**Background**

Machine shops and press lines lift heavy castings and housings between fixtures by hand or by hoist. They need a six-axis industrial robot arm on its own floor pedestal that does this handling, with stations standing all round it.

**Goals**

- Carry 88 kg at the flange, gripper included. The load's centre may lie up to 250 mm ahead of the flange and 100 mm beside its axis.
- Reach 2,236 mm from the turning axis to the wrist centre.
- Turn through a full circle. Shoulder travel 220°, elbow 250°, roll ±300°, bend ±110°, flange ±300°.
- Turn at 160°/s with the load within 1,200 mm of the turning axis, and at 115°/s at full stretch. Shoulder 125°/s, elbow 160°/s, roll and bend 220°/s, flange 320°/s.
- Repeat a position within ±0.05 mm.
- Hold the loaded arm when power fails.
- Mechanical stops on the turning, shoulder and elbow axes that catch the loaded arm at full speed.
- Let any motor be changed on site without taking the arm apart.

**Constraints**

- 1,000 robots a year.
- Tool face to ISO 9409-1-80-6-M8.
- Anchored to a concrete floor, on no more than 950 by 950 mm. Shoulder axis 1.2 to 1.5 m above the floor.
- No more than 1,150 kg with the pedestal.
- The wrist, without hoses, no wider than 260 mm, as it enters machine doors.
- 200 V three-phase drives in a separate cabinet, 4 kW on average. One power and one signal connector at the base.
- Air through a 10 mm tube and two signal connectors on the upper arm for the gripper.
- Indoors, in oil mist and metal dust.

**Design reasoning**

## What the load asks of each joint

The load weighs 88 × 9.81 = 863 N. I split the reach into 320 mm from turning axis to shoulder, 870 mm to the elbow, and 1,025 mm along a forearm that lies 210 mm above the elbow: 320 + 870 + √(1,025² + 210²) = 2,236 mm. The flange stands 175 mm beyond the wrist centre.

At full stretch the load is 2.35 m from the shoulder and makes 2,030 N m. The arm's own weight adds an estimated 2,120, so the shoulder holds about 4,150 N m. The elbow holds about 1,790. Bend and roll see 863 N × 0.437 m = 377 N m, plus some 15 for the wrist itself. The flange axis sees 86 N m.

## One arm on one side, and no linkage

A parallel linkage would let the elbow's motor sit at the shoulder. It cannot pass its dead centre, so it stays under 180° of elbow travel, and the brief wants 250°. A fork of two lower arms would block the forearm from folding past. I take a single lower arm whose middle lies 178 mm beside the centre plane, with the elbow motor on the elbow. The price is a twist in the arm.

The lower arm is a ductile iron box, 196 by 124 mm at the waist. At the shoulder's full peak it sees 9,300 N m × 98 mm / 3.1×10⁷ mm⁴ = 29 MPa, so stiffness governs. The same box in aluminium would bend more than twice as far.

## Wrist motors over the elbow

Three 6.8 kg motors at the wrist would sit about 0.9 m further out and add 180 N m to the elbow. That makes 1,970 N m against a reducer rated 1,900. They go above the elbow instead and drive through three concentric shafts in the forearm.

The innermost is a 16 mm rod turning at 3,420 rpm. Held only at its ends, 720 mm apart, it would whirl near 3,750 rpm. A needle bearing inside the middle tube cuts the longest span to about 470 mm and lifts that to about 8,800 rpm. The shafts end in splines with 0.5 mm of float, since the aluminium forearm grows with heat.

In the wrist, one slim neck encloses the first mitre gears, and the wrist body forks round it. The bend reducer sits on one side and a flat spur gear case on the other, 231 mm over everything.

## Drives

Reducers are taken at 80 % efficiency.

- **S, turning:** a 28.4 N m motor, a 24:80 spur pair and a 35:1 reducer. The motor could give 2,650 N m, so the reducer's 1,960 is the limit. The spur pair moves the motor 130 mm off the axis and leaves the centre free for cables. With about 1,100 kg m² at full stretch (an estimate), the 4,900 N m peak reaches 130°/s in 0.5 s.
- **L, shoulder:** 28.4 × 185 × 0.8 = 4,200 N m against 4,150. The reducer is rated 4,900.
- **U, elbow:** 18.6 × 141 × 0.8 = 2,100 N m. The reducer limits it to 1,900 against 1,790.
- **R and B, roll and bend:** 6.4 N m through 2:1 spur pairs and 50:1 and 51:1 reducers. They are used at 408 N m against 392.
- **T, flange:** 57:1, used at 206 N m against 86.

The fastest main motor, on L, turns at 140/6 × 185 = 4,320 rpm of its 4,500.

The reducers' own bearings carry the links. The S reducer allows a tilting moment of 8,800 N m in starts and stops. That sets L's ramp at full stretch to an estimated 0.7 s, and lowers the turning speed from 180°/s near the axis to 130°/s at 2,700 mm.

Spur pairs stand ahead of the reducers so that their backlash is divided. The S mesh has 0.08 mm at 100 mm radius; after 35:1 that is 0.05 mm at full reach. Taught points must therefore be approached from one side.

## A stop that allows a full circle

A fixed lug 20 mm wide that meets a 30 mm screw head at 200 mm radius would end the turn 7° short of each half turn. I make the lug a steel slug that the screw head pushes 32 mm along a rod, onto a urethane buffer. The turn then ends at ±182°. Shoulder and elbow have urethane pads 2° past their ranges.

## Materials and processes at 1,000 a year

This volume justifies foundry patterns but not dies of this size, so the links are sand castings with milled seats. The base is grey iron. The head is ductile iron, as it takes the shoulder's peak. The castings from the elbow outward are aluminium A356, because their weight loads every joint behind them. Casting asks for draft, cored rooms and about 3 mm of stock on most machined faces.

Gears are 16MnCr5, hobbed or milled, then case hardened. The mitres have straight teeth, each set by a shim. The three forearm shafts are C45, with hardened splines. Sheet covers and brackets are laser cut from 4 mm steel.

The pedestal is a tapered box of four 12 mm plates between a 40 mm foot and a 32 mm top. An emergency stop may double the tilting moment to 17.6 kN m, which gives 11 MPa at the box's narrow end. The top is milled and reamed after welding, since welding would pull it out of flat.

## Cables and hoses

The trunks rise through a fixed tube in the S reducer, loop to a box behind the shoulder, run inside the lower arm and end in a box in front of the elbow. The loom has its plugs fitted before it is laid, so it is drawn through open 80 mm windows, which half plates then close. A clamp at each window fixes the length of the shoulder and elbow loops. Tool air and two connectors come out on a plate beside the wrist motors; their hoses run outside the forearm.

## Assembly and service

The pedestal is welded and machined first. The S reducer receives its cable tube and gear, then joins head and base. Shoulder motor, lower arm, elbow, forearm and neck follow. The flange shaft is pushed in from behind, then come the wrist motors, the wrist and the harness. Every motor draws out along its own axis with its gear or coupling, through a bore wide enough to pass it. Gauge holes for 8 mm pins reset each axis.

## Check against the brief

- **Payload:** not shown yet at 88 kg and the stated offset. The shoulder's margin is under 2 %, the elbow's 6 % and that of bend and roll 4 %, and all rest on estimated weights, so the arm is to be weighed before release. If it is too heavy, the shoulder needs a higher ratio, and the elbow or bend a larger reducer. A load 300 mm ahead of the flange would need 410 N m at the bend for itself alone, above the drive's 408.
- **Reach:** met, 2,236 mm.
- **Travel:** turning ±180°, elbow 286° for 250°, bend ±125° for ±110° and roll and flange ±360° for ±300° are met at the joints. Hose life over the full roll is to be tested. The shoulder has 245° against the 220° asked, but loses one corner of the surplus: fully lowered, with the head beyond −154°, the arm would strike the base's plugs, and the controller must keep it out.
- **Speed:** met within the motors' top speeds: turning 180°/s near and 130°/s far, shoulder 140, elbow 178, roll and bend 250, flange 360°/s, where 160 and 115, 125, 160, 220 and 320 are asked. Lifting at full stretch is missed on the motors' ratings, and what they give for a short time is to be tested: at 140°/s the shoulder would ask 4,150 N m × 2.44 rad/s / 0.8 = 12.7 kW of a 4.4 kW motor, and at 178°/s the elbow 1,790 N m × 3.11 rad/s / 0.8 = 7.0 kW of a 2.9 kW one. At the 125 and 160°/s asked it is still 11.3 and 6.2 kW. A question to the buyer before release: may both axes lift more slowly at full stretch, or are larger motors wanted, of which the elbow's would eat into the shoulder's margin? Bend and roll would ask 392 N m × 4.36 rad/s / 0.8 = 2.1 kW of a 2 kW motor at 250°/s. At the 220°/s asked it is 1.9 kW, too close to settle on an assumed efficiency, so the motor's torque at that speed is to be checked before release.
- **Repeatability:** to be tested. The S mesh is the weak spot, with its 0.05 mm at full reach; the bend's mitres give 0.08 / 30 / 51 × 437 = 0.02 mm. If the test fails, the S pair needs less backlash.
- **Holding without power:** every motor has a brake. The shoulder's must hold 4,150/185 = 22 N m; to be tested.
- **Stops at full speed:** missed. At full stretch and 130°/s the load alone carries ½ × 88 × (2.7 × 2.27)² = 1.65 kJ, and the S buffer takes an estimated 0.4 kJ. The stops catch overtravel only. After a full-speed run-on the S stop is renewed and the forearm inspected. With stations all round it, no robot is released until the S stop has energy absorbers for the whole arm's ½ × 1,100 × 2.27² = 2.8 kJ and the drive's push besides, and the shoulder and elbow stops have them for energies still to be worked out. The stop screw, the reducers and the castings must bear the absorbers' force, which may cost weight, and whether the absorbers fit in the buffers' places is still to be checked. The model still has only the urethane buffer and pads at these stops, and no absorbers.
- **Motor change:** met, with the arm supported first.
- **Tool face:** met in its diameters and hole pattern. The centring bore leaves 7 mm for the gripper's spigot; that depth is to be checked against the standard.
- **Floor and height:** met in size, an 820 mm square foot where 950 is allowed and a shoulder at 1,330 mm, between 1,200 and 1,500. Whether the four M20 anchors hold an emergency stop's 17.6 kN m is still to be worked out for the buyer's concrete; the foot has eight more holes.
- **Mass:** 1,030 kg estimated of the 1,150 allowed, to be weighed.
- **Wrist width:** met, 231 mm of 260.
- **Supply:** one power and one signal connector, met. The motors are for 200 V; the cabinet with their drives isn't in the model yet. The 4 kW average is to be tested on a real cycle, as the motors' ratings add up to 17.7 kW.
- **Air and signals on the upper arm:** met, a fitting for 10 mm tube and two 24-contact connectors.
- **Oil mist and dust:** to be tested. The base connectors are IP65; the junction boxes are open guards over sealed units.

design.py (build123d, millimetres) builds the pieces and their assembly, and ends with product, the parts list, where each made piece names the folder of its shop programs. Its other words: bodies: what moves as one, the first standing still; joins: how the copies of a body hold; joints: a tree, each at 0 in the pose drawn; stops: copies that meet at the end of a range; couples: gears, screws, belts and cables; followers: pushed along until they touch; cables: drawn only; order: each copy with the way it comes from, and how far; show: about six seconds of the product at work; stands: false if it is held, hung or bolted down; mounted: what a wall, door or bench holds; pushed: stays until it is moved on; yearly: how many are made in a year; spec: the ratings, loads, sizes and flows of such a product; drives: what moves each axis; tools: tool points with their payload. Part 1 of 5:

FILE: design.py
"""Six-axis handling robot for 88 kg, 2,236 mm reach, on a welded pedestal.

The axes are S (turn), L (shoulder), U (elbow), R (roll), B (bend) and T (flange).
Each link is drawn in its own frame: x forward, y to the robot's left, z up at the home pose.
"""
import functools
import math
from collections import namedtuple

from build123d import *


# ---------------------------------------------------------------- ways to face, and kinds of size
UP, DOWN = Location(), Rot(180, 0, 0)
FRONT, BACK = Plane.YZ.location, Plane((0, 0, 0), (0, 1, 0), (-1, 0, 0)).location
LEFT, RIGHT = Rot(-90, 0, 0), Rot(90, 0, 0)

# A machined feature, cut at each of its places against the place's z. kind: bore, groove, gland, flat, slot, drill, spot, tap or ream.
# size: a diameter, length and width, or a gland's two diameters; lead: the chamfer at its mouth; clear: how far above its place it takes stock away.
Cut = namedtuple("Cut", "name kind places size depth lead clear", defaults=(0, 0, 0))
Ring = namedtuple("Ring", "circle angles thread")
Key = namedtuple("Key", "width height length sunk")
Gear = namedtuple("Gear", "module teeth start end")
Mitre = namedtuple("Mitre", "module teeth face")
Round = namedtuple("Round", "bore outside width")
ORing = namedtuple("ORing", "bore cord")
Connector = namedtuple("Connector", "width length height across along thread")
Motor = namedtuple("Motor", "square pilot pilot_length screws flange frame brake encoder shaft shaft_length key end_thread")
Reducer = namedtuple("Reducer", "outside body flange spigot front case_screws grip output face rear bore nose output_screws through input")


def spaced(count, start=0):
    return tuple(start + 360 * k / count for k in range(count))


def ring(place, screws):
    return [place * Rot(0, 0, angle) * Pos(screws.circle / 2, 0, 0) for angle in screws.angles]


def grid(place, along, across):
    return [place * Pos(i * along / 2, j * across / 2, 0) for i in (-1, 1) for j in (-1, 1)]


def lifted(places, height):
    return [place * Pos(0, 0, height) for place in places]


def opposite(places, thickness):
    """The far ends of holes through a wall."""
    return [place * Pos(0, 0, -thickness) * DOWN for place in places]


# ---------------------------------------------------------------- skeleton and pose
PEDESTAL_HEIGHT = 790
SHOULDER_FORWARD, SHOULDER_HEIGHT = 320, 540
LOWER_ARM, ELBOW_OFFSET, FOREARM, WRIST = 870, 210, 1025, 175
POSE = {"S": -69, "L": 58, "U": 22, "R": 0, "B": 54, "T": 0}
TRAVEL = {"S": (-180, 180), "L": (-90, 155), "U": (-80, 206), "R": (-360, 360), "B": (-125, 125), "T": (-360, 360)}

# The controller lowers S's speed with the distance of the load's centre from its axis, as the swing adds to the S reducer's tilting moment.
S_SPEED_BY_REACH = {1200: 180, 1800: 145, 2700: 130}  # mm, and degrees a second

SHOULDER = Pos(SHOULDER_FORWARD, 0, SHOULDER_HEIGHT)
ELBOW = Pos(0, 0, LOWER_ARM)
ROLL_LINE = Pos(0, 0, ELBOW_OFFSET)
BASE = Pos(0, 0, PEDESTAL_HEIGHT) * Rot(0, 0, -90)
HEAD = BASE * Rot(0, 0, POSE["S"])
ARM = HEAD * SHOULDER * Rot(0, POSE["L"], 0)
CASING = ARM * ELBOW * Rot(0, -POSE["U"], 0)
FORE = CASING * ROLL_LINE
NECK = FORE * Pos(FOREARM, 0, 0)
HAND = NECK * Rot(0, POSE["B"], 0)

# ---------------------------------------------------------------- shop standards
DRAFT, LEAST_DRAFT, STOCK = 2, 1.1, 3  # of all castings: degrees, degrees on long faces that are machined, and their stock
LEAD, PLAY, TIGHT = 0.5, 0.04, 0.03  # lead-in chamfer; a spigot's clearance; a press fit's interference
PILOT_PLAY = 0.03  # H6/h6 on motor pilots and reducer spigots: a pinion stands within 0.03 of its reducer's axis
SLIDE = 0.02  # clearance of a bearing's free ring, and of a gear that is slid on
SHIM = 0.5  # behind each mitre gear; it is chosen from 0.3 to 0.7 to suit the measured cone distance
END_FLOAT = 0.5  # in the sockets where the wrist shafts slide, as the forearm grows with heat
SQUEEZE = 0.2  # of an O-ring's cord, and of a gasket
FACE_GLAND = 2  # width of the groove for a 1.5 mm cord
DRILL_POINT = 140
PLATE_EDGE, WALL_EDGE = 1.5, 0.5  # chamfers on the pedestal's flame-cut and laser-cut edges that a hand meets
BACKLASH, PRESSURE_ANGLE = 0.04, 20  # off the teeth of each gear, whose flanks are ground or lapped after hardening
PIPE_1_8, PIPE_3_8 = 9.728, 16.662  # ISO 7 taper threads R1/8 and R3/8
PITCH = {3: 0.5, 4: 0.7, 5: 0.8, 6: 1, 8: 1.25, 10: 1.5, 12: 1.75, 16: 2, 20: 2.5, PIPE_1_8: 0.907, PIPE_3_8: 1.337}
TAP_DRILL = {3: 2.5, 4: 3.3, 5: 4.2, 6: 5, 8: 6.8, 10: 8.5, 12: 10.2, 16: 14, 20: 17.5, PIPE_1_8: 8.8, PIPE_3_8: 15.25}
CAP_HEAD = {3: (5.5, 2.5), 4: (7, 3), 5: (8.5, 4), 6: (10, 5), 8: (13, 6), 10: (16, 8), 12: (18, 10), 16: (24, 14), 20: (30, 17)}  # ISO 4762
SHEET, BEND_RADIUS = 4, 4
GASKET, GASKET_CORNER = 2, 8
GASKET_GAP = (1 - SQUEEZE) * GASKET
# Each axis is zeroed at the home pose by its gauge holes: one pin through both links on S, L and U, a gauge with two pins on R, B and T.
GAUGE_PIN, GAUGE_DEPTH = 8, 9


def bearing_fit(diameter):
    """The interference of a bearing's ring: k5 to m5, and N7."""
    return 0.01 if diameter <= 30 else 0.02 if diameter <= 50 else 0.03


def gland_depth(seal):
    return (1 - SQUEEZE) * seal.cord


def sealed_seat(name, place, seal, depth):
    """The seat of a spigot, with room at its mouth for the O-ring round the spigot's root."""
    gland = gland_depth(seal)
    return [Cut(f"{name} seat", "bore", lifted([place], -gland), seal.bore, depth - gland, LEAD, gland),
            Cut(f"{name} gland", "bore", [place], seal.bore + 2.7 * seal.cord, gland)]


def sealed_face(name, place, seal):
    """The groove for an O-ring that runs outside a carrier's through screws, whose heads bear on the carrier itself."""
    return Cut(f"{name} gland", "gland", [place], (seal.bore, seal.bore + 2 * FACE_GLAND), gland_depth(seal))


# ---------------------------------------------------------------- bought units
KEY_5, KEY_6, KEY_8, KEY_10 = Key(5, 5, 16, 3), Key(6, 6, 16, 3.5), Key(8, 7, 18, 4), Key(10, 8, 28, 5)  # DIN 6885 A
BEARINGS = {"6310": Round(50, 110, 27), "6010": Round(50, 80, 16), "6806": Round(30, 42, 7),
            "6908": Round(40, 62, 12), "6909": Round(45, 68, 12), "6902": Round(15, 28, 7)}
# One ring of each bearing is pressed and the other slides, so that no force of assembly passes through the balls.
PRESSED_OUTSIDE = ("6908", "6909")  # their seats in the aluminium neck open with heat
JOURNAL = {name: size.bore + (-SLIDE if name in PRESSED_OUTSIDE else bearing_fit(size.bore)) for name, size in BEARINGS.items()}
HOUSING = {name: size.outside + (-bearing_fit(size.outside) if name in PRESSED_OUTSIDE else SLIDE) for name, size in BEARINGS.items()}
SEALED_BEARINGS = ("6310", "6806")  # one runs outside the grease, the other shuts the gap between the roll and bend tubes
NEEDLE_BEARING = Round(16, 22, 16)  # HK1616-2RS
S_SEAL, MAIN_SEAL, SUPPORT_SEAL, TUBE_SEAL = Round(70, 90, 10), Round(50, 72, 8), Round(45, 72, 8), Round(55, 72, 8)
SEALING_RING = Round(8.2, 12, 1)
SHIMS = {"T mitre": Round(15, 21, SHIM), "B input": Round(20, 28, SHIM), "B drive": Round(40, 50, SHIM), "Coupling": Round(15, 21, 1)}  # DIN 988
RING_42 = Round(38.6, 43.2, 1.5)  # SB 42, a snap ring for a bore
LOCK_NUT, LOCK_NUT_PITCH, LOCK_NUT_FACE, LOCK_NUT_SLOT = Round(40, 58, 9), 1.5, 50, (2.5, 6)  # sizes of DIN 981 KM8
CLIP_50, CLIP_15, CLIP_14 = Round(47, 58, 2), Round(14.3, 19.5, 1), Round(13.4, 18.4, 1)  # DIN 471: groove, outside, thickness
CLIP_80, CLIP_62 = Round(70, 83.5, 2.5), Round(54, 65, 2)  # DIN 472: inside, groove, thickness
END_CAP = Round(0, 68, 8)
SHAFT_SHOULDER = 10  # of every motor, from its face
# Flanges and the diameters of pilots and shafts are standard; the shafts are ordered short, and the wrist motors' pilots long, for their O-rings.
MAIN_MOTOR = Motor(180, 114.3, 3.5, Ring(200, spaced(4, 45), 12), 18, 136, (156, 34), (112, 30), 35, 50, KEY_10, 8)
ELBOW_MOTOR = MAIN_MOTOR._replace(frame=112)
WRIST_MOTOR = Motor(100, 95, 6, Ring(115, spaced(4, 45), 6), 10, 144, (94, 40), (78, 30), 24, 30, KEY_8, 8)
# A reducer's z runs toward its output, from the back of the case's flange. input: diameter, start, end.
# They are built to the robot maker's drawing; the hollow S and R units are slimmer than catalogue ones of their rating
S_REDUCER = Reducer(316, 262, 30, 23, 62, Ring(290, spaced(15), 12), 30, 230, 77, 23, 70, None,
                    (Ring(195, spaced(15), 12),), False, (100, -43, 50))
L_REDUCER = Reducer(325, 280, 33, 14, 60, Ring(303, spaced(16), 12), 33, 248, 70, 55, 30, None,
                    (Ring(210, tuple(a + 12 * k for a in spaced(3, 60) for k in range(6)), 10),
                     Ring(140, tuple(a + 30 * k for a in spaced(3, 75) for k in range(2)), 16)), False, (34, -85, -20))
U_REDUCER = Reducer(254, 214, 25, 12, 50, Ring(234, spaced(12, 15), 10), 25, 184, 60, 32, 24, None,
                    (Ring(140, spaced(18), 10),), False, (28, -60, 5))
R_REDUCER = Reducer(170, 142, 46, 10, 50, Ring(156, spaced(16, 11.25), 6), 38, 130, 52, 22, 40, 70,
                    (Ring(104, spaced(12, 15), 8),), True, (66, -22, 24))
B_REDUCER = Reducer(159, 135, 14, 12, 32, Ring(147, spaced(12, 15), 6), 14, 112, 36, 18, 38, 66,
                    (Ring(86, tuple(a + 22.5 * k for a in spaced(2, 45) for k in range(5)), 8),), True, (36, -10, 44))
T_REDUCER = Reducer(133, 110, 9, 28, 14, Ring(122, spaced(12, 15), 5), 9, 98, 17, 28, 0, 50,
                    (Ring(65, spaced(12, 15), 6),), False, (28, -30, 4))
NOSE_LENGTH = 5  # of a carrier's pilot
O_RINGS = {"S case": ORing(S_REDUCER.body, 2), "L case": ORing(L_REDUCER.body, 2), "U case": ORing(U_REDUCER.body, 2),
           "R case": ORing(R_REDUCER.body, 1.5), "T case": ORing(T_REDUCER.body, 1.5), "R carrier": ORing(120, 1.5),
           "B carrier": ORing(97, 1.5), "Bend cover": ORing(131, 2), "Arm hub": ORing(44, 2),
           "Wrist motor": ORing(WRIST_MOTOR.pilot, 1.5), "Trunnion": ORing(BEARINGS["6909"].bore, 1.5), "Grease way": ORing(20, 2)}
POWER_CONNECTOR = Connector(90, 124, 70, 65, 110, 5)  # bulkhead housing 32B
SIGNAL_CONNECTOR, USER_CONNECTOR = Connector(43, 93, 50, 32, 83, 4), Connector(43, 80, 44, 32, 70, 4)  # 10B and 6B
FITTING_THREAD = 20
ARM_HARNESS = 28
CLAMP_BLOCK, CLAMP_SCREW_SPACING, CLAMP_SCREW_SEAT, CLAMP_GAP = (59, 30, 42), 40, 6, 0.8  # DIN 3015-1 group 4
P_CLIPS, CLIP_WALL, CLIP_LEGS, CLIP_BAND = {"Small": ARM_HARNESS, "Large": 40}, 2.8, 2, 15  # long legs, so that a straight driver passes the loop
LUG_WIDTH, LUG_THICK, LUG_REACH, LUG_TUBE = 10, 1.7, 18, Round(3.8, 5.5, 8)
BRANCH, BATTERY = (68, 30, 52), (56, 20, 28)
PACK_PLUG, PACK_PLUG_SPACING = (15, 18), 28  # diameter and height of the two angled encoder plugs on a battery pack
UNIT_SCREW_SPACING, UNIT_THREAD = 40, (4, 10)

# ---------------------------------------------------------------- pedestal
FOOT_SIDE, FOOT_THICK, FOOT_CORNER = 820, 40, 45
FOOT_HOLE, FOOT_HOLE_LINE, FOOT_HOLE_STEP = 22, 374, 312
FOOT_VENT = 200
FOOT_HOLES = [Rot(0, 0, side) * Pos(k * FOOT_HOLE_STEP, FOOT_HOLE_LINE, FOOT_THICK) for side in spaced(4) for k in (-1, 0, 1)]
FOOT_CUTS = [Cut("anchor holes", "drill", FOOT_HOLES, FOOT_HOLE, FOOT_THICK + 1)]
ANCHORS = grid(Pos(0, 0, FOOT_THICK), 2 * FOOT_HOLE_STEP, 2 * FOOT_HOLE_LINE)
TOP_LENGTH, TOP_WIDTH, TOP_THICK, TOP_CORNER = 474, 600, 32, 50  # 36 plate, milled flat and reamed after welding
WALL_THICK, WALL_BOTTOM, WALL_TOP = 12, 304, 152  # half widths inside the walls
WALL_RISE = PEDESTAL_HEIGHT - TOP_THICK - FOOT_THICK
WALL_LEAN = math.atan2(WALL_BOTTOM - WALL_TOP, WALL_RISE)
WALL_LENGTH = (WALL_RISE - WALL_THICK * math.sin(WALL_LEAN)) / math.cos(WALL_LEAN)
WALL_PLACE = Pos(0, -WALL_BOTTOM, FOOT_THICK) * Rot(90 - math.degrees(WALL_LEAN), 0, 0)

# ---------------------------------------------------------------- base
BASE_FOOT_THICK, BASE_BOLT_SEAT, BASE_RIM = 30, 28, 233
BASE_FOOT_QUARTER = [(244, 68, -50), (176, 166, 52), (112, 187, 40), (42, 246, -40)]  # x, y, radius; hollow if negative
BASE_TUB = [(0, 20), (190, 20), (190, 31), (183, 40), (175, BASE_RIM + STOCK), (0, BASE_RIM + STOCK)]
BASE_RIBS = (160, 48, 21, 24, 224)  # circle radius, radius below and above, from, to
BASE_CUP = [(0, 163), (161, 163, 5), (164, BASE_RIM + 6), (0, BASE_RIM + 6)]
BASE_ROOM = [(0, -STOCK), (168, -STOCK), (164, 132, 12), (55, 132, 4), (54, 163), (0, 163)]
BOX_BACK, BOX_WIDTH, BOX_HEIGHT, BOX_WALL = -378, 244, 150, 13  # connector box
BOX_WINDOW, BOX_HATCH, WINDOW_CORNER = (196, 106), (90, 140), 12
S_SEAT = Pos(0, 0, 236) * DOWN
S_OUTPUT = S_SEAT * Pos(0, 0, S_REDUCER.face)
BASE_BOLTS = grid(UP, 385, 320) + grid(UP, 230, 385)
BASE_DOWELS = [Pos(0, side * 192.5, 0) for side in (-1, 1)]
# One round dowel, and a diamond pin whose relieved sides, toward the first, take up the scatter of the holes' distance
BASE_DOWEL, BASE_DOWEL_DEPTH = Round(0, 12, 30), 16
BASE_DIAMOND_PLAY, BASE_DIAMOND_WAIST = 0.05, 9
S_OUTPUT_SCREWS = lifted(ring(S_OUTPUT, S_REDUCER.output_screws[0]), 25)
PANEL = Pos(BOX_BACK, 0, BOX_HEIGHT / 2) * BACK
PANEL_SIZE = (230, 142)
PANEL_HOLES = grid(UP, 212, 122) + grid(UP, 72, 122)
HATCH = Pos(-303, 0, BOX_HEIGHT)
PANEL_SEAT, HATCH_SEAT = lifted([PANEL, HATCH], GASKET_GAP)
HATCH_SIZE = (124, 174)
HATCH_HOLES = grid(UP, 108, 158)
PANEL_GASKET, HATCH_GASKET = (PANEL_SIZE, BOX_WINDOW, PANEL_HOLES, 6.6), (HATCH_SIZE, BOX_HATCH, HATCH_HOLES, 4.5)
TRUNK_CLIP, BASE_EARTH = Pos(-301, 38, 10) * Rot(0, 0, 90), Pos(-293, -27, 10) * Rot(0, 0, 180)  # under the hatch
# The S stop: a screw's head under the turning head takes the slug by its horn and slides it along a rod. It meets a urethane buffer,
# which the slot's end wall backs, 2 degrees past half a turn. The slug's heel runs under the screw's head, so it cannot tip
S_STOP_RADIUS, S_STOP_FLOOR, SLUG_TRAVEL = 200, 172, 32
SLUG_WIDTH, SLUG_FOOT, SLUG_HORN, SLUG_ROOT = 40, (50, 43), (20, 62), 2  # foot and horn: length and height
STOP_BUFFER, STOP_ROD, STOP_ROD_HEIGHT, STOP_ROD_GRIP = Round(13.5, 40, 40), Round(0, 14, 248), 21, 240
STOP_SLOT = (SLUG_WIDTH + 0.6, SLUG_FOOT[0] + 2 * (SLUG_TRAVEL + STOP_BUFFER.width))
BUFFER_ROOM = (52, 44)  # for its bulge
S_STOP = Pos(-S_STOP_RADIUS, 0, S_STOP_FLOOR)
STOP_ROD_ENDS = [S_STOP * Pos(0, 0, STOP_ROD_HEIGHT) * way for way in (LEFT, RIGHT)]
STOP_ROD_PROFILE = [(0, -STOP_ROD.width / 2), *[(STOP_ROD.outside / 2, side * STOP_ROD.width / 2, 1) for side in (-1, 1)], (0, STOP_ROD.width / 2)]
STOP_ROD_GROOVES = [(CLIP_14.bore, *sorted(side * (STOP_ROD_GRIP / 2 + z) for z in (0, CLIP_14.width + 0.1))) for side in (-1, 1)]
SLUG_CUTS = [Cut("rod hole", "drill", [Pos(0, SLUG_FOOT[0] / 2, STOP_ROD_HEIGHT) * LEFT], STOP_ROD.outside + 1, SLUG_FOOT[0] + 1)]
S_STOP_LUG, S_STOP_LUG_SPAN = (-236, -104, -118.5, 118.5, 8), (140, 212)
S_GAUGE = Pos(-163, -90, 0)
# Fresh grease enters under the S reducer, and leaves over its gears
S_GREASE_HOLE, GREASE_WAY = Pos(10, 75, 0), 10
BASE_PLUG, BASE_GREASE_HOLE = Pos(S_GREASE_HOLE.position.X, -177, 147) * RIGHT, S_OUTPUT * S_GREASE_HOLE * DOWN
BASE_JIG_CUTS = [
    Cut("grease port", "tap", lifted([BASE_PLUG], 2), PIPE_3_8, 15),
    Cut("grease way", "drill", lifted([BASE_PLUG], 2), GREASE_WAY, 110),
    Cut("stop rod holes", "drill", lifted(STOP_ROD_ENDS, S_STOP_LUG[3]), STOP_ROD.outside + 0.3, 24),
    Cut("gauge hole", "ream", lifted([S_GAUGE], S_STOP_LUG_SPAN[1]), GAUGE_PIN, GAUGE_DEPTH)]
BASE_CUTS = [
    Cut("mounting face", "flat", [Pos(-76, 0, 0) * DOWN], (630, 480), clear=8),
    Cut("bolt holes", "drill", [place * DOWN for place in BASE_BOLTS], 22, BASE_FOOT_THICK + 2),
    Cut("dowel holes", "ream", [place * DOWN for place in BASE_DOWELS], BASE_DOWEL.outside, BASE_DOWEL_DEPTH),
    Cut("carrier screw seats", "spot", S_OUTPUT_SCREWS, 22, clear=6),
    Cut("carrier screw holes", "drill", S_OUTPUT_SCREWS, 13.5, 31),
    Cut("rim", "flat", [Pos(0, 0, BASE_RIM)], (380, 380), clear=8),
    Cut("carrier seat", "bore", [S_OUTPUT * DOWN * Pos(0, 0, 4)], S_REDUCER.output, 4, LEAD, 2),
    Cut("hatch face", "flat", [HATCH * Pos(-2, 0, 0)], (134, 200), clear=8),
    Cut("stop slot", "flat", [S_STOP], STOP_SLOT, clear=42),
    Cut("buffer rooms", "flat", [S_STOP * Pos(0, side * (STOP_SLOT[1] - BUFFER_ROOM[1]) / 2, 0) for side in (-1, 1)], BUFFER_ROOM, clear=42),
    Cut("grease hole gland", "spot", [BASE_GREASE_HOLE], 24, gland_depth(O_RINGS["Grease way"])),
    Cut("grease hole", "drill", [BASE_GREASE_HOLE], 8, 12),
    Cut("bolt seats", "spot", lifted(BASE_BOLTS, BASE_BOLT_SEAT), 40, clear=12),
    Cut("clip and earth seats", "spot", [TRUNK_CLIP * Pos(-15, 0, 0), BASE_EARTH * Pos(8, 0, 0)], 50, clear=4),
    Cut("clip and earth threads", "tap", [TRUNK_CLIP, BASE_EARTH], 6, 12),
    Cut("hatch threads", "tap", [HATCH * place for place in HATCH_HOLES], 4, 9),
    Cut("panel face", "flat", [PANEL], (270, 180), clear=12),
    Cut("panel threads", "tap", [PANEL * place for place in PANEL_HOLES], 6, 12)]
PANEL_CONNECTORS = [(Pos(47, 0, SHEET) * Rot(0, 0, -90), POWER_CONNECTOR), (Pos(-41, 0, SHEET), SIGNAL_CONNECTOR)]
PANEL_AIR = Pos(-81, -20, SHEET)
BOARD_SIZE, BOARD_THICK, STANDOFF = (70, 56), 1.6, 12
BOARD = Pos(0, 0, -STANDOFF) * Rot(0, 0, -90) * DOWN  # under the base cover
BOARD_HOLES, BOARD_PLUGS = grid(UP, 62, 48), 28

# ---------------------------------------------------------------- turning head
HEAD_DISC = [(0, 228), (195, 228), (195, 270, 4), (172, 277), (164, 297, 4), (124, 318, 3), (56, 322), (52, 327), (0, 329)]
HEAD_CHEEK = [(SHOULDER_FORWARD, SHOULDER_HEIGHT, 173), (136, 408, -42), (130, 356, -46), (122, 272, 26), (166, 276, 36), (190, 420, 166)]
HEAD_CHEEK_HALF = 92
HEAD_WEB = [(190, 462, 16), (78, 446, 26), (66, 300, 16), (190, 300, 16)]
HEAD_WEB_SPAN = (-80, 11)
HEAD_WEB_POCKET = [(166, 412, 12), (98, 412, 12), (92, 344, 12), (166, 312, 12)]
HEAD_RIB, HEAD_RIB_SPAN = [(70, 400, 8), (-110, 376, 8), (-110, 312, 8), (70, 312, 8)], (-46, -66)
HEAD_DISH, HEAD_DISH_FLOOR = 157, 53
HEAD_POCKET = [(206, 380, 12), (206, 328, 12), (268, 322, 12), (300, 348, 10)]
HEAD_ROOM = [(0, -16), (126, -16, 8), (128, 34), (135, 34), (136, 48), (157, 48, 3), (159, 96), (0, 96)]  # for the L reducer
S_PINION, S_WHEEL = Gear(2.5, 24, 145, 171), Gear(2.5, 80, 0, 22)
S_OFFSET = S_PINION.module * (S_PINION.teeth + S_WHEEL.teeth) / 2
TOWER_TOP, TOWER_SIDE, TOWER_BLOCK = 445, 184, 70
TOWER_COLUMN = [(0, 262), (60, 262), (64, 320), (70, 362), (86, 384), (0, 384)]
TOWER_ROOM = [(0, 270), (37, 270, 4), (37, 372), (51, 376), (51, TOWER_TOP + 12), (0, TOWER_TOP + 12)]
GEAR_ROOM = [(0, 224), (127, 224), (126, 262), (109, 264), (108, 303, 4), (33, 303), (33, 334), (0, 334)]
S_MOTOR_FACE = Pos(-S_OFFSET, 0, TOWER_TOP)
S_MOTOR = S_MOTOR_FACE * DOWN * Rot(0, 0, 180)
S_BEARING_DEPTH, S_SEAL_DEPTH, TUBE_SEAL_HEIGHT = 75, 89, 304
L_SEAT = SHOULDER * Pos(0, -45, 0) * RIGHT
L_MOTOR_FACE = SHOULDER * Pos(0, 50, 0) * LEFT
L_MOTOR = L_MOTOR_FACE * DOWN * Rot(0, 0, 180)
FORK_BOSS, FORK_BOSS_LINES, FORK_BOSS_REACH = [(0, 268, 25), (0, 296, 25)], (92, -110), 212  # they take the transport brackets
FORK_FACES = [Pos(x, side * FORK_BOSS_REACH, 282) * way for x in FORK_BOSS_LINES for side, way in ((1, LEFT), (-1, RIGHT))]
MARK_LUG = [(350, 710, 9), (326, 712, 9), (326, 690, 9), (350, 690, 9)]
MARK_EAR, MARK_EAR_SPAN = [(373, 744, 10), (332, 740, 14), (324, 700, 9), (380, 690, 9)], (-24, 5)
MARK_SCREWS = [Pos(373, MARK_EAR_SPAN[1], z) * LEFT for z in (729, 744)] + [L_MOTOR_FACE * Pos(-90, -97, 0)]
L_GAUGE = Pos(10, 0, 201)  # from the shoulder
STOP_LUGS, STOP_LUG_END = [[(158, 479, 12), (94, 479, 12), (94, 440, 12), (176, 440, 12)], [(354, 372, 10), (300, 372, 10), (300, 312, 10), (354, 318, 10)]], -104
STOP_PADS = [Pos(112, -76, 484), Pos(359, -76, 338) * FRONT]  # the arm's block meets each squarely, 2 degrees past its range
STOP_PAD, STOP_PAD_THREAD = (50, 20, 25), 10  # diameter, height, stud
HEAD_PLUGS = [Pos(0, 84, 319), L_MOTOR_FACE * Pos(-101, -48, 0)]
STOP_SCREW, STOP_SCREW_BOSS = S_SEAT * Pos(S_STOP_RADIUS, 0, 0), (170, 225, 231, 280, 8)
RIM_THREAD, RIM_NOTCH, RIM_NOTCH_SPAN = Pos(44, 176, 274), (30, 58, 270, 310, 6), (200, 162)  # cast in place of a spot face
HEAD_COVER_LENGTH, ELBOW_COVER_LENGTH, COVER_WIDTH, COVER_FOOT, COVER_DEPTH = 180, 124, 88, 54, 68
HEAD_COVER = Pos(56, 8, 452) * LEFT
HEAD_COVER_HOLES, ELBOW_COVER_HOLES = ([Pos(44, side * y, 0) for y in (5, 51)] for side in (1, -1))
HEAD_EARTH = HEAD_COVER * Pos(64, 76, 0) * Rot(0, 0, -90)
HEAD_CLIP = Pos(-150, -TOWER_SIDE / 2, 412) * RIGHT * Rot(0, 0, 90)
HEAD_CUTS = [
    Cut("underside", "bore", [S_SEAT], 456, clear=12),
    *sealed_seat("S reducer", S_SEAT, O_RINGS["S case"], 25),
    Cut("tube seal seat", "bore", [Pos(0, 0, TUBE_SEAL_HEIGHT - 1) * DOWN], S_SEAL.outside, S_SEAL.width + 1, LEAD, 2),
    Cut("cable way", "bore", [Pos(0, 0, 314) * DOWN], 74, 17),
    Cut("S case threads", "tap", ring(S_SEAT, S_REDUCER.case_screws), 12, 23),
    Cut("S motor face", "flat", [S_MOTOR_FACE], (204, 204), clear=10),
    Cut("S motor pilot", "bore", [S_MOTOR_FACE], MAIN_MOTOR.pilot, 6, LEAD),
    Cut("pinion bearing seat", "bore", lifted([S_MOTOR_FACE], -6), HOUSING["6310"], S_BEARING_DEPTH - 6, LEAD),  # the ring slides out with motor and pinion
    Cut("pinion seal seat", "bore", lifted([S_MOTOR_FACE], -S_BEARING_DEPTH), S_SEAL.outside, S_SEAL_DEPTH - S_BEARING_DEPTH, LEAD),
    Cut("S motor threads", "tap", ring(S_MOTOR_FACE, MAIN_MOTOR.screws), 12, 20),
    Cut("drum face", "bore", lifted([L_SEAT], 44), 352, clear=16),
    Cut("L flange room", "bore", lifted([L_SEAT], 44), L_REDUCER.outside + 2, 44),
    *sealed_seat("L reducer", L_SEAT, O_RINGS["L case"], 15),
    Cut("L case threads", "tap", ring(L_SEAT, L_REDUCER.case_screws), 12, 25),
    Cut("L motor face", "bore", [L_MOTOR_FACE], 276, clear=6),
    Cut("L motor pilot", "bore", [L_MOTOR_FACE], MAIN_MOTOR.pilot, 6, LEAD),
    Cut("L seal seat", "bore", lifted([L_MOTOR_FACE], -6), MAIN_SEAL.outside, 16, LEAD),
    Cut("L shaft way", "bore", lifted([L_MOTOR_FACE], -22), 60, 14),
    Cut("cover face", "flat", [HEAD_COVER * Pos(30, -3, 0)], (88, HEAD_COVER_LENGTH + 20), clear=6),
    Cut("L motor threads", "tap", ring(L_MOTOR_FACE, MAIN_MOTOR.screws), 12, 20),
    Cut("cover threads", "tap", [HEAD_COVER * place for place in HEAD_COVER_HOLES], 6, 11),
    Cut("clip and earth threads", "tap", [HEAD_CLIP, HEAD_EARTH], 6, 11),
    Cut("fork boss faces", "flat", FORK_FACES, (60, 90), clear=6),
    Cut("fork boss threads", "tap", [face * Pos(0, y, 0) for face in FORK_FACES for y in (-14, 14)], 12, 20),
    Cut("stop pad seats", "spot", STOP_PADS, STOP_PAD[0] + 14, clear=24),
    Cut("stop pad threads", "tap", STOP_PADS, STOP_PAD_THREAD, STOP_PAD[2] + 3),
    Cut("stop screw thread", "tap", [STOP_SCREW], 20, 44),
    Cut("rim thread", "tap", [RIM_THREAD], 10, 18),
    Cut("mark screw threads", "tap", MARK_SCREWS, 6, 12),
    Cut("S gauge hole", "ream", [S_GAUGE * S_SEAT], GAUGE_PIN, 42),
    Cut("L gauge hole", "ream", [SHOULDER * L_GAUGE * Pos(0, MARK_EAR_SPAN[1], 0) * LEFT], GAUGE_PIN, 30),
    Cut("S grease port", "tap", lifted(HEAD_PLUGS[:1], 2), PIPE_3_8, 23),
    Cut("L grease port", "tap", HEAD_PLUGS[1:], PIPE_3_8, 14),
    Cut("L grease way", "drill", HEAD_PLUGS[1:], 12, 50)]
CABLE_TUBE_RADIUS = (S_REDUCER.bore + 2 * TIGHT) / 2
CABLE_TUBE = [(30, -5, 1), (38, -5, LEAD), (38, 0), (CABLE_TUBE_RADIUS, 0), (CABLE_TUBE_RADIUS, 168, 1), (30, 168, 1.5)]
CENTRE_GEAR = Pos(0, 0, 276)
CENTRE_GEAR_SCREWS = Ring(87, spaced(6), 6)

# ---------------------------------------------------------------- lower arm
ARM_PARTING, ARM_WALL, ARM_CORNER = -172, 13, 26
ARM_ROWS = [(0, 149, -212, -116), (110, 134, -226, -116), (220, 114, -238, -116), (330, 102, -240, -116), (435, 98, -240, -116),
            (540, 98, -240, -116), (650, 102, -238, -116), (760, 113, -226, -116), (LOWER_ARM, 123, -212, -116)]  # height, half width, y from and to
ARM_ROOM_ROWS = [(104, 121, -211, -130), (240, 98, -225, -130), (376, 87, -227, -130), (512, 85, -227, -131), (648, 88, -224, -138), (784, 102, -209, -139)]
ARM_HUBS = [(0, 157, -220, -107), (LOWER_ARM, 131, -220, -122)]  # height, radius, y from and to
ARM_HUB_POCKETS = [(0, 130, -141), (LOWER_ARM, 100, -155)]  # height, radius, floor
ARM_STOP_BLOCK, ARM_STOP_END = [(11, 194, 8), (27, 232, 8), (-22, 232, 8), (-22, 194, 8)], -52
ARM_LUGS = [(118, 186, 22), (-118, 186, 22), (-98, 668, 18), (110, 750, 18), (-138, -78, 24)]  # x, z, radius
L_OUTPUT = Pos(0, -115, 0) * RIGHT
U_OUTPUT = ELBOW * Pos(0, -130, 0) * RIGHT
L_OUTPUT_SCREWS = [lifted(ring(L_OUTPUT, screws), 23) for screws in L_REDUCER.output_screws]
U_OUTPUT_SCREWS = lifted(ring(U_OUTPUT, U_REDUCER.output_screws[0]), 22)
ARM_COVER, ARM_COVER_DIAMETER, ARM_COVER_WINDOW = Pos(0, -115.5, 424) * LEFT, 142, 96
ARM_COVER_SCREWS = Ring(120, spaced(4, 45), 4)
# The finished loom is drawn through the open windows, branch and plugs first. Half plates and a slit grommet then close each window round it,
# and a split clamp on a bracket holds it there, so that L and U each have a loop of fixed length
HARNESS_PLATES = [Pos(0, -242, z) * RIGHT for z in (250, 650)]
HARNESS_PLATE_DIAMETER, HARNESS_WINDOW, HARNESS_PLATE_GAP = 120, 80, 0.4
GROMMET, SLIT_GROMMET = Round(36, 45, 10), Round(ARM_HARNESS, 36, 10)
HARNESS_PLATE_SCREWS = Ring(102, (-35, 35), 5)
HALF_PLATES = [plate * Rot(0, 0, angle) for angle in spaced(2) for plate in HARNESS_PLATES]
BRACKET_FOOT, BRACKET_HEIGHT, BRACKET_WIDTH, BRACKET_CORNER, CLAMP_HEIGHT = 27, 44, 72, 6, 27
BRACKET_HEEL = CLAMP_BLOCK[2] / 2
CLAMP = Pos(0, 0, CLAMP_HEIGHT) * BACK  # the middle of its bore, from the bracket's foot
CLAMP_HOLES = [Pos(side * CLAMP_SCREW_SPACING / 2, 0, 0) for side in (-1, 1)]
BRACKET_CUTS = [Cut("clamp threads", "tap", lifted([CLAMP * hole for hole in CLAMP_HOLES], -BRACKET_HEEL), 6, SHEET + 2)]
ARM_PLUGS = [L_OUTPUT * Pos(0, 0, 23), U_OUTPUT * Pos(0, 0, 22)]
ARM_EARTH, ARM_EARTH_PAD = HARNESS_PLATES[1] * Pos(0, -92, 0) * Rot(0, 0, 90), [(0, 0, 15), (40, 0, 15)]
ARM_SCREW = Pos(19, 0, -149) * U_OUTPUT * DOWN * Pos(0, 0, 5)
HUB_SEAL = O_RINGS["Arm hub"]
U_GAUGE = Pos(-26, 0, -163)  # from the elbow
ARM_CLAMP_HOLES = [Pos(x, -112, z) * LEFT for x, z in ((129, 186), (-129, 186), (-108, 668), (-150, -85))]  # hold it for machining
ARM_CUTS = [
    Cut("clamp holes", "drill", ARM_CLAMP_HOLES, 6.6, 90),
    Cut("shoulder hub face", "bore", [L_OUTPUT * DOWN * Pos(0, 0, 5)], 320, clear=6),
    Cut("L carrier seat", "bore", [L_OUTPUT * DOWN * Pos(0, 0, 5)], L_REDUCER.output, 5, LEAD),
    Cut("elbow clearance", "bore", [U_OUTPUT * DOWN * Pos(0, 0, 5)], 410, clear=14),
    Cut("U carrier seat", "bore", [U_OUTPUT * DOWN * Pos(0, 0, 5)], U_REDUCER.output, 5, LEAD),
    Cut("hub glands", "bore", [L_OUTPUT * DOWN, U_OUTPUT * DOWN], HUB_SEAL.bore + 2 * HUB_SEAL.cord, gland_depth(HUB_SEAL)),
    Cut("cover seat", "bore", [ARM_COVER], ARM_COVER_DIAMETER + 10, clear=6),
    Cut("cover threads", "tap", ring(ARM_COVER, ARM_COVER_SCREWS), 4, 9),
    Cut("shoulder screw face", "bore", ARM_PLUGS[:1], 236, clear=8),
    Cut("elbow screw face", "bore", ARM_PLUGS[1:], 170, clear=8),
    Cut("harness plate seats", "bore", HARNESS_PLATES, HARNESS_PLATE_DIAMETER + 12, clear=6),
    Cut("earth seat", "bore", [ARM_EARTH * Pos(14, 0, 0)], 64, clear=6),
    Cut("outer shoulder screw holes", "drill", L_OUTPUT_SCREWS[0], 11, 24),
    Cut("inner shoulder screw holes", "drill", L_OUTPUT_SCREWS[1], 17.5, 24),
    Cut("elbow screw holes", "drill", U_OUTPUT_SCREWS, 11, 23),
    Cut("harness plate threads", "tap", [hole for plate in HALF_PLATES for hole in ring(plate, HARNESS_PLATE_SCREWS)], 5, 10),
    Cut("earth thread", "tap", [ARM_EARTH], 6, 10),
    Cut("mark screw thread", "tap", [ARM_SCREW], 6, 15),
    Cut("gauge holes", "ream", [L_GAUGE * Pos(0, ARM_STOP_END, 0) * LEFT, U_GAUGE * U_OUTPUT * DOWN * Pos(0, 0, 5)], GAUGE_PIN, GAUGE_DEPTH),
    Cut("grease ports", "tap", ARM_PLUGS, PIPE_3_8, 26)]

# ---------------------------------------------------------------- elbow casing
WRIST_PINION_TEETH, WRIST_WHEEL_TEETH, WRIST_MODULE = 39, 78, 2
WRIST_CENTRES = WRIST_MODULE * (WRIST_PINION_TEETH + WRIST_WHEEL_TEETH) / 2
R_MOTOR_ANGLE, B_MOTOR_ANGLE = 117, 63  # round the forearm, from its left
CASE_JOINT, MOTOR_PLATE, T_BOSS = 197, 172, 147
CASE_OUTLINE = [(0, 0, 108), (74, 144, 34), (-70, 149, 36)]  # y, z from the forearm's line
CASING_PARTING = -66
CASING_BODY, CASING_SPAN = [(0, 0, 139), (192.5, 100, 10), (192.5, 144, 10), (96, 94, 60), (16, 239, -100)], (-108, STOCK)
CASING_WEB, CASING_WEB_SPAN = [(30, 131, 8), (180, 131, 8), (180, 250, 8), (140, 246, 12), (34, 202, -60)], (-78, -56)  # runs out tangent to the drum
CASING_GUSSET, CASING_GUSSET_END = [(104, 143, 10), (140, 112, 10), (184, 112, 10), (184, 160, 10), (150, 160, 10)], 34  # closes the section on the left
CASING_PAD = [(186, 100, 8), (160, 100, 8), (160, 34, 8), (186, 34, 8)]  # carries the junction cover
CASING_LUG, CASING_LUG_SPAN = [(-30, -122, 8), (-30, -168, 8), (20, -160, 8), (84, -100, 8)], (-104, -22)
CASING_SCREWS = [Pos(3, 0, -127) * LEFT, Pos(4, CASING_LUG_SPAN[1], -155) * LEFT]
CASING_POCKET = [(146, 44, 8), (160, 56, 8), (160, 116, 8), (100, 116, 8), (0, 0, -141)]
CASING_ROOM = [(0, 32), (101, 32, 10), (103, 73), (122, 73, 3), (124, 112), (0, 112)]
U_SEAT = Pos(0, -70, 0) * RIGHT
U_MOTOR = LEFT * DOWN * Rot(0, 0, 90)
R_MOTOR, B_MOTOR = (Pos(MOTOR_PLATE, 0, 0) * FRONT * Rot(0, 0, a) * Pos(WRIST_CENTRES, 0, 0) * Rot(0, 0, -a) for a in (R_MOTOR_ANGLE, B_MOTOR_ANGLE))
T_MOTOR = Pos(T_BOSS, 0, 0) * FRONT * Rot(0, 0, -90)
WRIST_MOTOR_FACES = [ROLL_LINE * motor * DOWN for motor in (R_MOTOR, B_MOTOR, T_MOTOR)]
WRIST_PILOT_DEPTH = WRIST_MOTOR.pilot_length + 1
CASE_FACE = Pos(CASE_JOINT, 0, 0) * FRONT
CASE_SCREWS = [CASE_FACE * Pos(y, z, 0) for y, z in ((97.5, 17), (-97.5, 17), (88, -41), (-88, -41), (45, -85), (0, 166), (86, 164), (-86, 164))]
CASE_DOWELS = [CASE_FACE * Pos(y, z, 0) for y, z in ((-95, -12), (70, -66))]
# The second dowel is a diamond pin: its two lands clock the forearm, and its relieved sides, toward the first, take up the scatter of the holes' distance
CASE_DOWEL = Round(0, 8, 20)
DIAMOND_TIGHT, DIAMOND_PLAY, DIAMOND_LAND, DIAMOND_WAIST = 0.02, 0.03, 1.8, 6  # its shank is p6 in the casing's H7
DIAMOND_PIN = Plane(CASE_DOWELS[1].position, CASE_DOWELS[0].position - CASE_DOWELS[1].position, Plane(CASE_FACE).z_dir).location
CASE_SCREW_HEADS = opposite([ROLL_LINE * place for place in CASE_SCREWS], CASE_JOINT - MOTOR_PLATE)
ELBOW_COVER = Pos(138, 0, 32) * LEFT
CASING_EARTH = Pos(114, 0, 10) * LEFT * Rot(0, 0, -90)
CASING_CLIP = Pos(190, -26, 46) * FRONT * Rot(0, 0, -90)
SERVICE_SEAT, SPACER = Pos(0, 106, 0) * LEFT, Round(6.4, 16, 25)  # its y runs down
SERVICE_PLATE = SERVICE_SEAT * Pos(0, 0, SPACER.width)  # stands off, with room for its leads
SERVICE_OUTLINE = [(188, -176, 6), (32, -176, 6), (32, -352, 6), (130, -352, 6), (188, -306, 6)]
SERVICE_HOLES = [Pos(185, -z, 0) for z in (205, 285)]
USER_CONNECTORS = [(Pos(x, -z, SHEET) * Rot(0, 0, 90), USER_CONNECTOR) for x, z in ((84, 326), (70, 248))]
LAMP, AIR_OUTLET = Pos(146, -254, SHEET), Pos(150, -192, SHEET)
CASING_PLUG = Pos(-134, -44, 0) * BACK
CASING_JIG_CUTS = [Cut("gauge hole", "ream", [U_GAUGE * Pos(0, CASING_LUG_SPAN[1], 0) * LEFT], GAUGE_PIN, CASING_LUG_SPAN[1] - CASING_LUG_SPAN[0] + 1)]
CASING_CUTS = [
    Cut("forearm face", "flat", [ROLL_LINE * CASE_FACE * Pos(0, 34, 0)], (240, 330), clear=14),
    Cut("clip seat", "flat", [CASING_CLIP * Pos(-8, 0, 0)], (70, 26), clear=14),
    Cut("forearm screw holes", "drill", [ROLL_LINE * place for place in CASE_SCREWS], 11, 36),
    Cut("dowel holes", "ream", [ROLL_LINE * place for place in CASE_DOWELS], CASE_DOWEL.outside, CASE_DOWEL.width / 2),
    Cut("drum face", "bore", lifted([U_SEAT], 35), 284, clear=6),
    Cut("U flange room", "bore", lifted([U_SEAT], 35), U_REDUCER.outside + 2, 35),
    *sealed_seat("U reducer", U_SEAT, O_RINGS["U case"], 13),
    Cut("U case threads", "tap", ring(U_SEAT, U_REDUCER.case_screws), 10, 23),
    Cut("U motor face", "bore", [LEFT], 290, clear=6),
    Cut("cover face", "flat", [ELBOW_COVER * Pos(30, 8, 0)], (124, ELBOW_COVER_LENGTH + 24), clear=6),
    Cut("U motor pilot", "bore", [LEFT], ELBOW_MOTOR.pilot, 6, LEAD),
    Cut("U seal seat", "bore", lifted([LEFT], -6), MAIN_SEAL.outside, 16, LEAD),
    Cut("U shaft way", "bore", lifted([LEFT], -22), 60, 12),
    Cut("U motor threads", "tap", ring(LEFT, ELBOW_MOTOR.screws), 12, 25),
    Cut("cover threads", "tap", [ELBOW_COVER * place for place in ELBOW_COVER_HOLES], 6, 11),
    Cut("clip and earth threads", "tap", [CASING_CLIP, CASING_EARTH], 6, 11),
    Cut("mark screw threads", "tap", CASING_SCREWS, 6, 12),
    Cut("service plate face", "flat", [SERVICE_SEAT * Pos(185, -280, 0)], (60, 240), clear=6),
    Cut("service plate threads", "tap", [SERVICE_SEAT * place for place in SERVICE_HOLES], 6, 12.5),
    Cut("R and B motor faces", "flat", WRIST_MOTOR_FACES[:2], (126, 107), clear=36),
    Cut("T motor face", "flat", WRIST_MOTOR_FACES[2:], (107, 107), clear=36),
    *[cut for face in WRIST_MOTOR_FACES for cut in sealed_seat("wrist motor", face, O_RINGS["Wrist motor"], WRIST_PILOT_DEPTH)],
    Cut("pinion ways", "bore", lifted(WRIST_MOTOR_FACES[:2], -WRIST_PILOT_DEPTH), 84, 18.5),  # each motor comes out with its pinion
    Cut("coupling way", "bore", lifted(WRIST_MOTOR_FACES[2:], -WRIST_PILOT_DEPTH), 40, 43.5),
    Cut("wrist motor threads", "tap", [hole for face in WRIST_MOTOR_FACES for hole in ring(face, WRIST_MOTOR.screws)], 6, 12),
    Cut("forearm screw seats", "spot", CASE_SCREW_HEADS, 18, clear=12),
    Cut("grease port seat", "spot", [CASING_PLUG], 18, clear=8),
    Cut("grease port", "tap", [CASING_PLUG], PIPE_1_8, 11),
    Cut("grease way", "drill", [CASING_PLUG], 8, 52)]

# ---------------------------------------------------------------- forearm; radius and x
CASE_FRONT, GEAR_POCKET_FLOOR = 252, 237
FOREARM_CASE = [*CASE_OUTLINE[:2], (0, 147, 40), CASE_OUTLINE[2]]
R_SEAT_X, NOSE_BORE = 738, R_REDUCER.body - 5
R_SEAT = Pos(R_SEAT_X, 0, 0) * FRONT
FOREARM_TAPER = [(102, 240), (90, 290), (80, 360), (75, 440), (73, 530), (72, 612)]
FOREARM_SWELL = [(72, 612), (80, 630), (90, 648)]
FOREARM_NOSE = [(90, 648), (90, 720), (88, 730), (87, R_SEAT_X + 8), (0, R_SEAT_X + 8)]
BULKHEAD_BORE, BULKHEAD_FACE = 66, 687
FOREARM_ROOM = [(0, 230), (BULKHEAD_BORE / 2, 230), (BULKHEAD_BORE / 2, 282), (78, 284, 8), (70, 360), (66, 440), (62, 620), (76, 656), (76, 671, 4),
                (BULKHEAD_BORE / 2, 673), (BULKHEAD_BORE / 2, BULKHEAD_FACE), (76, 689, 3), (76, 700), (NOSE_BORE / 2, 714), (NOSE_BORE / 2, 750), (0, 750)]
GEAR_POCKET = [(0, 0, 84), (53, 104, 45), (-53, 104, 45)]

POST_PAD, GUIDE_PAD = Pos(330, 0, 108), Pos(586, 0, -82) * DOWN
FOREARM_PADS = [[(366, 104, 8), (250, 104, 8), (250, 70, 8), (366, 70, 8)], [(612, -60, 8), (540, -60, 8), (540, -78, 8), (612, -78, 8)],
                [(448, 72, 8), (410, 72, 8), (410, 58, 8), (448, 58, 8)]]
R_PORT_BOSS, R_PORT_BOSS_SPAN = [(690, -30, 11), (708, -30, 11)], (72, 91)
PAD_HALF = 32
# The U stop: a lug on the forearm's right reaches into the lower arm's plane, and is hollowed for the harness.
# Each of its two pads stands on a cast face and meets a flank of the arm squarely, 2 degrees past the range
U_OVERTRAVEL, U_STOP_REACH, U_STOP_FLANK = 2, 260, 100  # degrees; down the arm from the elbow, and the arm's half width there
U_STOP_LINE, U_STOP_END = -156, -185  # y of the pads, and of the lug's end
U_STOP_SEAT, U_STOP_CORNER, U_STOP_HOLLOW = 38, 11, (222, -96, -24)  # a seat's flat width and its corners' radius; x, z, radius
U_STOP_SEATS = [ROLL_LINE.inverse() * Rot(0, end - side * U_OVERTRAVEL, 0) * Pos(side * (U_STOP_FLANK + STOP_PAD[1]), U_STOP_LINE, -U_STOP_REACH)
                * Rot(0, -side * 90, 0) for end, side in zip(TRAVEL["U"], (1, -1))]
U_STOP_PADS = [seat * Rot(LEAST_DRAFT, 0, 0) for seat in U_STOP_SEATS]
U_STOP_INSET = U_STOP_CORNER + U_STOP_LINE * math.tan(math.radians(LEAST_DRAFT))
U_STOP_CORNERS = [(seat * Pos(side * U_STOP_SEAT / 2, 0, -U_STOP_INSET)).position for seat in U_STOP_SEATS for side in (1, -1)]
U_STOP_LUG = [*[(corner.X, corner.Z, U_STOP_CORNER) for corner in U_STOP_CORNERS], U_STOP_HOLLOW]
U_STOP_HAUNCH, U_STOP_ROOT = Plane(Pos(0, 0, -86) * Rot(30, 0, 0)), 5  # the lug's underside runs out into the forearm; the fillet round its root
POST_FOOT, POST_SIDE, POST_LENGTH = (72, 50, 8), 20, 146
POST_FOOT_HOLES = grid(UP, 54, 32)
GUIDE_WIDTH, GUIDE_FOOT, GUIDE_HEIGHT, GUIDE_CORNER, GUIDE_EYE_HEIGHT = 66, 36, 75, 26, 42
# Two lip seals on the roll tube part the spur case from the R reducer's room; the tube between them is dry, and a weep hole shows a leak.
# The spur case is half filled, with 0.4 litres. The R reducer is filled from behind until fresh grease leaves at the neck's port, and the wrist from there
# through the B reducer and through the T gears, each with its outlet open and uppermost. A fifth is then drawn off, as room for the warm grease.
CASE_INLET, CASE_OUTLET = Pos(222, -40, 183), Pos(220, 0, -106) * DOWN
R_INLET = Pos(698, R_PORT_BOSS_SPAN[1], R_PORT_BOSS[0][1]) * LEFT
R_BEARING_X = 251
R_BEARING_END = R_BEARING_X + BEARINGS["6010"].width
TUBE_SEAL_SEATS, TUBE_SEAL_DEPTH = [Pos(R_BEARING_END, 0, 0) * BACK, Pos(BULKHEAD_FACE, 0, 0) * FRONT], TUBE_SEAL.width + 2
FOREARM_JIG_CUTS = [
    Cut("gauge hole", "ream", [Pos(708, 0, -90.5) * DOWN], GAUGE_PIN, GAUGE_DEPTH),
    Cut("weep hole", "drill", [Pos(661, 0, -90.5) * DOWN], 5, 18),
    Cut("R grease inlet", "tap", [R_INLET], PIPE_1_8, 11),
    Cut("R grease way", "drill", [R_INLET], 8, 28),
    Cut("stop pad threads", "tap", U_STOP_PADS, STOP_PAD_THREAD, STOP_PAD[2] + 3)]
FOREARM_CUTS = [
    Cut("casing face", "flat", [CASE_FACE * Pos(0, 34, 0) * DOWN], (240, 330), clear=14),
    Cut("roll bearing seat", "bore", [Pos(GEAR_POCKET_FLOOR, 0, 0) * BACK], HOUSING["6010"], R_BEARING_END - GEAR_POCKET_FLOOR, LEAD, 2),
    Cut("rear seal seat", "bore", TUBE_SEAL_SEATS[:1], TUBE_SEAL.outside, TUBE_SEAL_DEPTH, LEAD),
    Cut("circlip groove", "groove", [Pos(R_BEARING_X, 0, 0) * BACK], CLIP_80.outside, clear=CLIP_80.width + 0.15),
    Cut("casing threads", "tap", [place * DOWN for place in CASE_SCREWS], 10, 23),
    Cut("dowel holes", "ream", [place * DOWN for place in CASE_DOWELS], CASE_DOWEL.outside, 12),
    Cut("reducer face", "bore", [R_SEAT], 180, clear=10),
    *sealed_seat("R reducer", R_SEAT, O_RINGS["R case"], R_REDUCER.rear + 7),  # bored on past the turning carrier
    Cut("front seal seat", "bore", TUBE_SEAL_SEATS[1:], TUBE_SEAL.outside, TUBE_SEAL_DEPTH, LEAD, 1),
    Cut("R case threads", "tap", ring(R_SEAT, R_REDUCER.case_screws), 6, 14),
    Cut("post pad", "flat", [POST_PAD * Pos(-4, 0, 0)], (120, 90), clear=6),
    Cut("post threads", "tap", [POST_PAD * place for place in POST_FOOT_HOLES], 6, 14),
    Cut("grease port seats", "spot", [CASE_INLET, CASE_OUTLET], 22, clear=8),
    Cut("grease inlet", "tap", [CASE_INLET], PIPE_1_8, 12),
    Cut("grease way", "drill", [CASE_INLET], 8, 40),
    Cut("guide pad", "flat", [GUIDE_PAD * Pos(-12, 0, 0)], (100, 90), clear=6),
    Cut("guide thread", "tap", [GUIDE_PAD], 8, 14),
    Cut("grease outlet", "tap", [CASE_OUTLET], PIPE_3_8, 26)]

# ---------------------------------------------------------------- wrist, about its centre
NECK_BACK = R_SEAT_X + R_REDUCER.face - FOREARM
NECK_FLANGE = [(0, NECK_BACK - 8), (66, NECK_BACK - 8), (66, -204)]
NECK_BLEND = [(66, -204), (58, -193), (49, -180), (46, -160)]
NECK_TUBE = [(46, -160), (42.5, -80), (42.5, 0), (0, 0)]
NECK_BARREL, NECK_HALF = 55, 48
SUPPORT_FACE = Pos(0, 55, 0) * LEFT
SUPPORT_SEAL_SEAT = SUPPORT_FACE * Pos(0, 0, -SUPPORT_SEAL.width)
SUPPORT_BEARING = SUPPORT_SEAL_SEAT * Pos(0, 0, -BEARINGS["6909"].width)
NECK_CORE, NECK_NUT_WAY = 54, 64  # behind the bearings' shoulder it passes the lock nut and its socket
NECK_ROOM = [(0, NECK_BACK - 10), (NECK_NUT_WAY / 2, NECK_BACK - 10), (NECK_NUT_WAY / 2, -75), (NECK_CORE / 2, -72), (NECK_CORE / 2, NECK_BARREL + 5), (0, NECK_BARREL + 5)]
NECK_PLUG = Pos(-208, 62, 0) * LEFT
END_CAP_FLOOR, GEAR_ROOM_FLOOR, B_BEARING_START = 32, 33.5, 40
ROLL_FACE, BEND_PILOT = Pos(NECK_BACK, 0, 0) * BACK, Pos(0, -NECK_HALF, 0) * RIGHT
B_SEAT = Pos(0, -NECK_HALF - B_REDUCER.face, 0) * LEFT
NECK_JIG_CUTS = [Cut("gauge holes", "ream", [Pos(-212, 0, -66.5) * DOWN, Pos(0, -14, -NECK_BARREL) * DOWN], GAUGE_PIN, GAUGE_DEPTH)]
NECK_CUTS = [
    Cut("roll face", "bore", [ROLL_FACE], 140, clear=12),
    Cut("roll pilot seat", "bore", [ROLL_FACE], R_REDUCER.nose, NOSE_LENGTH + 1, LEAD),
    sealed_face("roll", ROLL_FACE, O_RINGS["R carrier"]),
    Cut("roll threads", "tap", ring(ROLL_FACE, R_REDUCER.output_screws[0]), 8, 18),
    Cut("end cap seat", "bore", [Pos(NECK_BARREL, 0, 0) * FRONT], END_CAP.outside, NECK_BARREL - END_CAP_FLOOR, clear=1),
    Cut("gear room", "bore", [Pos(END_CAP_FLOOR, 0, 0) * FRONT], 66, END_CAP_FLOOR + GEAR_ROOM_FLOOR),
    Cut("pinion bearing seat", "bore", [Pos(-GEAR_ROOM_FLOOR, 0, 0) * FRONT], HOUSING["6908"], B_BEARING_START + 2 * BEARINGS["6908"].width - GEAR_ROOM_FLOOR, LEAD),
    Cut("circlip groove", "groove", [Pos(-B_BEARING_START, 0, 0) * FRONT], CLIP_62.outside, clear=CLIP_62.width + 0.15),
    Cut("bend face", "bore", [BEND_PILOT], 116, clear=6),
    Cut("bend pilot seat", "bore", [BEND_PILOT], B_REDUCER.nose, 28, LEAD),
    sealed_face("bend", BEND_PILOT, O_RINGS["B carrier"]),
    Cut("bend threads", "tap", ring(BEND_PILOT, B_REDUCER.output_screws[0]), 8, 18),
    Cut("support face", "bore", [SUPPORT_FACE], 116, clear=6),
    Cut("support seal seat", "bore", [SUPPORT_FACE], SUPPORT_SEAL.outside, SUPPORT_SEAL.width, LEAD),
    Cut("support bearing seat", "bore", [SUPPORT_SEAL_SEAT], HOUSING["6909"], BEARINGS["6909"].width, LEAD),
    Cut("trunnion way", "bore", [SUPPORT_BEARING], 58, 23),
    Cut("grease port seat", "spot", [NECK_PLUG], 18, clear=8),
    Cut("grease port", "tap", [NECK_PLUG], PIPE_1_8, 12),
    Cut("grease way", "drill", [NECK_PLUG], 8, 40)]
T_SPUR = Gear(2, 45, 6, 18)
LAY_X = T_SPUR.module * T_SPUR.teeth
FORK_RIGHT, FORK_LEFT = -51, 58  # the inner faces of the wrist body's cheeks
BEND_CHEEK, BEND_FACE = [(0, 0, 88), (124, -34, 16), (124, 34, 16)], -70
GEAR_BOX_FLOOR, GEAR_BOX_FACE, GEAR_BOX_POCKET = 73, 101, 100
BRIDGE = [(LAY_X, 0, 29), (116, -50, 6), (116, 50, 6)]
T_SEAT, T_SHROUD = Pos(146, 0, 0) * FRONT, 20
T_HOUSING = [(0, 102), (62, 104), (75, 116), (75, 150), (72, 158), (72, 174), (0, 174)]  # radius and x
WRIST_ROOM = [(0, LAY_X), (18, LAY_X), (20, 119.5), (51, 119.5, 3), (52, 149), (63, 149), (64, 180), (0, 180)]
CROSS, LAY = LEFT, Pos(LAY_X, 0, 0) * LEFT
HOUSING_SCREWS = Ring(60, spaced(10, 18), 5)  # hold 9 kN by friction, greased; the peak load on the trunnion is 7 kN
WRIST_COVER = Pos(LAY_X / 2, GEAR_BOX_FACE, 0) * LEFT
WRIST_COVER_SIZE, WRIST_COVER_CORNER, WRIST_COVER_THICK, WRIST_COVER_EDGE = (206, 114), 32, 8, 2
WRIST_COVER_HOLES = grid(UP, 174, 82) + grid(UP, 20, 96)
WRIST_PLUG = Pos(104, BEND_FACE - STOCK, 12) * RIGHT  # the grease leaves past the last gears
WRIST_CLIP = Pos(112, BEND_FACE - STOCK, -36) * RIGHT * Rot(0, 0, 180)
WRIST_COVER_CUTS = [
    Cut("screw holes", "drill", lifted(WRIST_COVER_HOLES, WRIST_COVER_THICK), 5.5, WRIST_COVER_THICK + 1),
    Cut("counterbores", "spot", lifted(WRIST_COVER_HOLES, 4), 9.5, clear=6)]
WRIST_JIG_CUTS = [Cut("gauge holes", "ream", [Pos(0, -60, -88) * DOWN, Pos(130, 0, -75.5) * DOWN], GAUGE_PIN, GAUGE_DEPTH)]
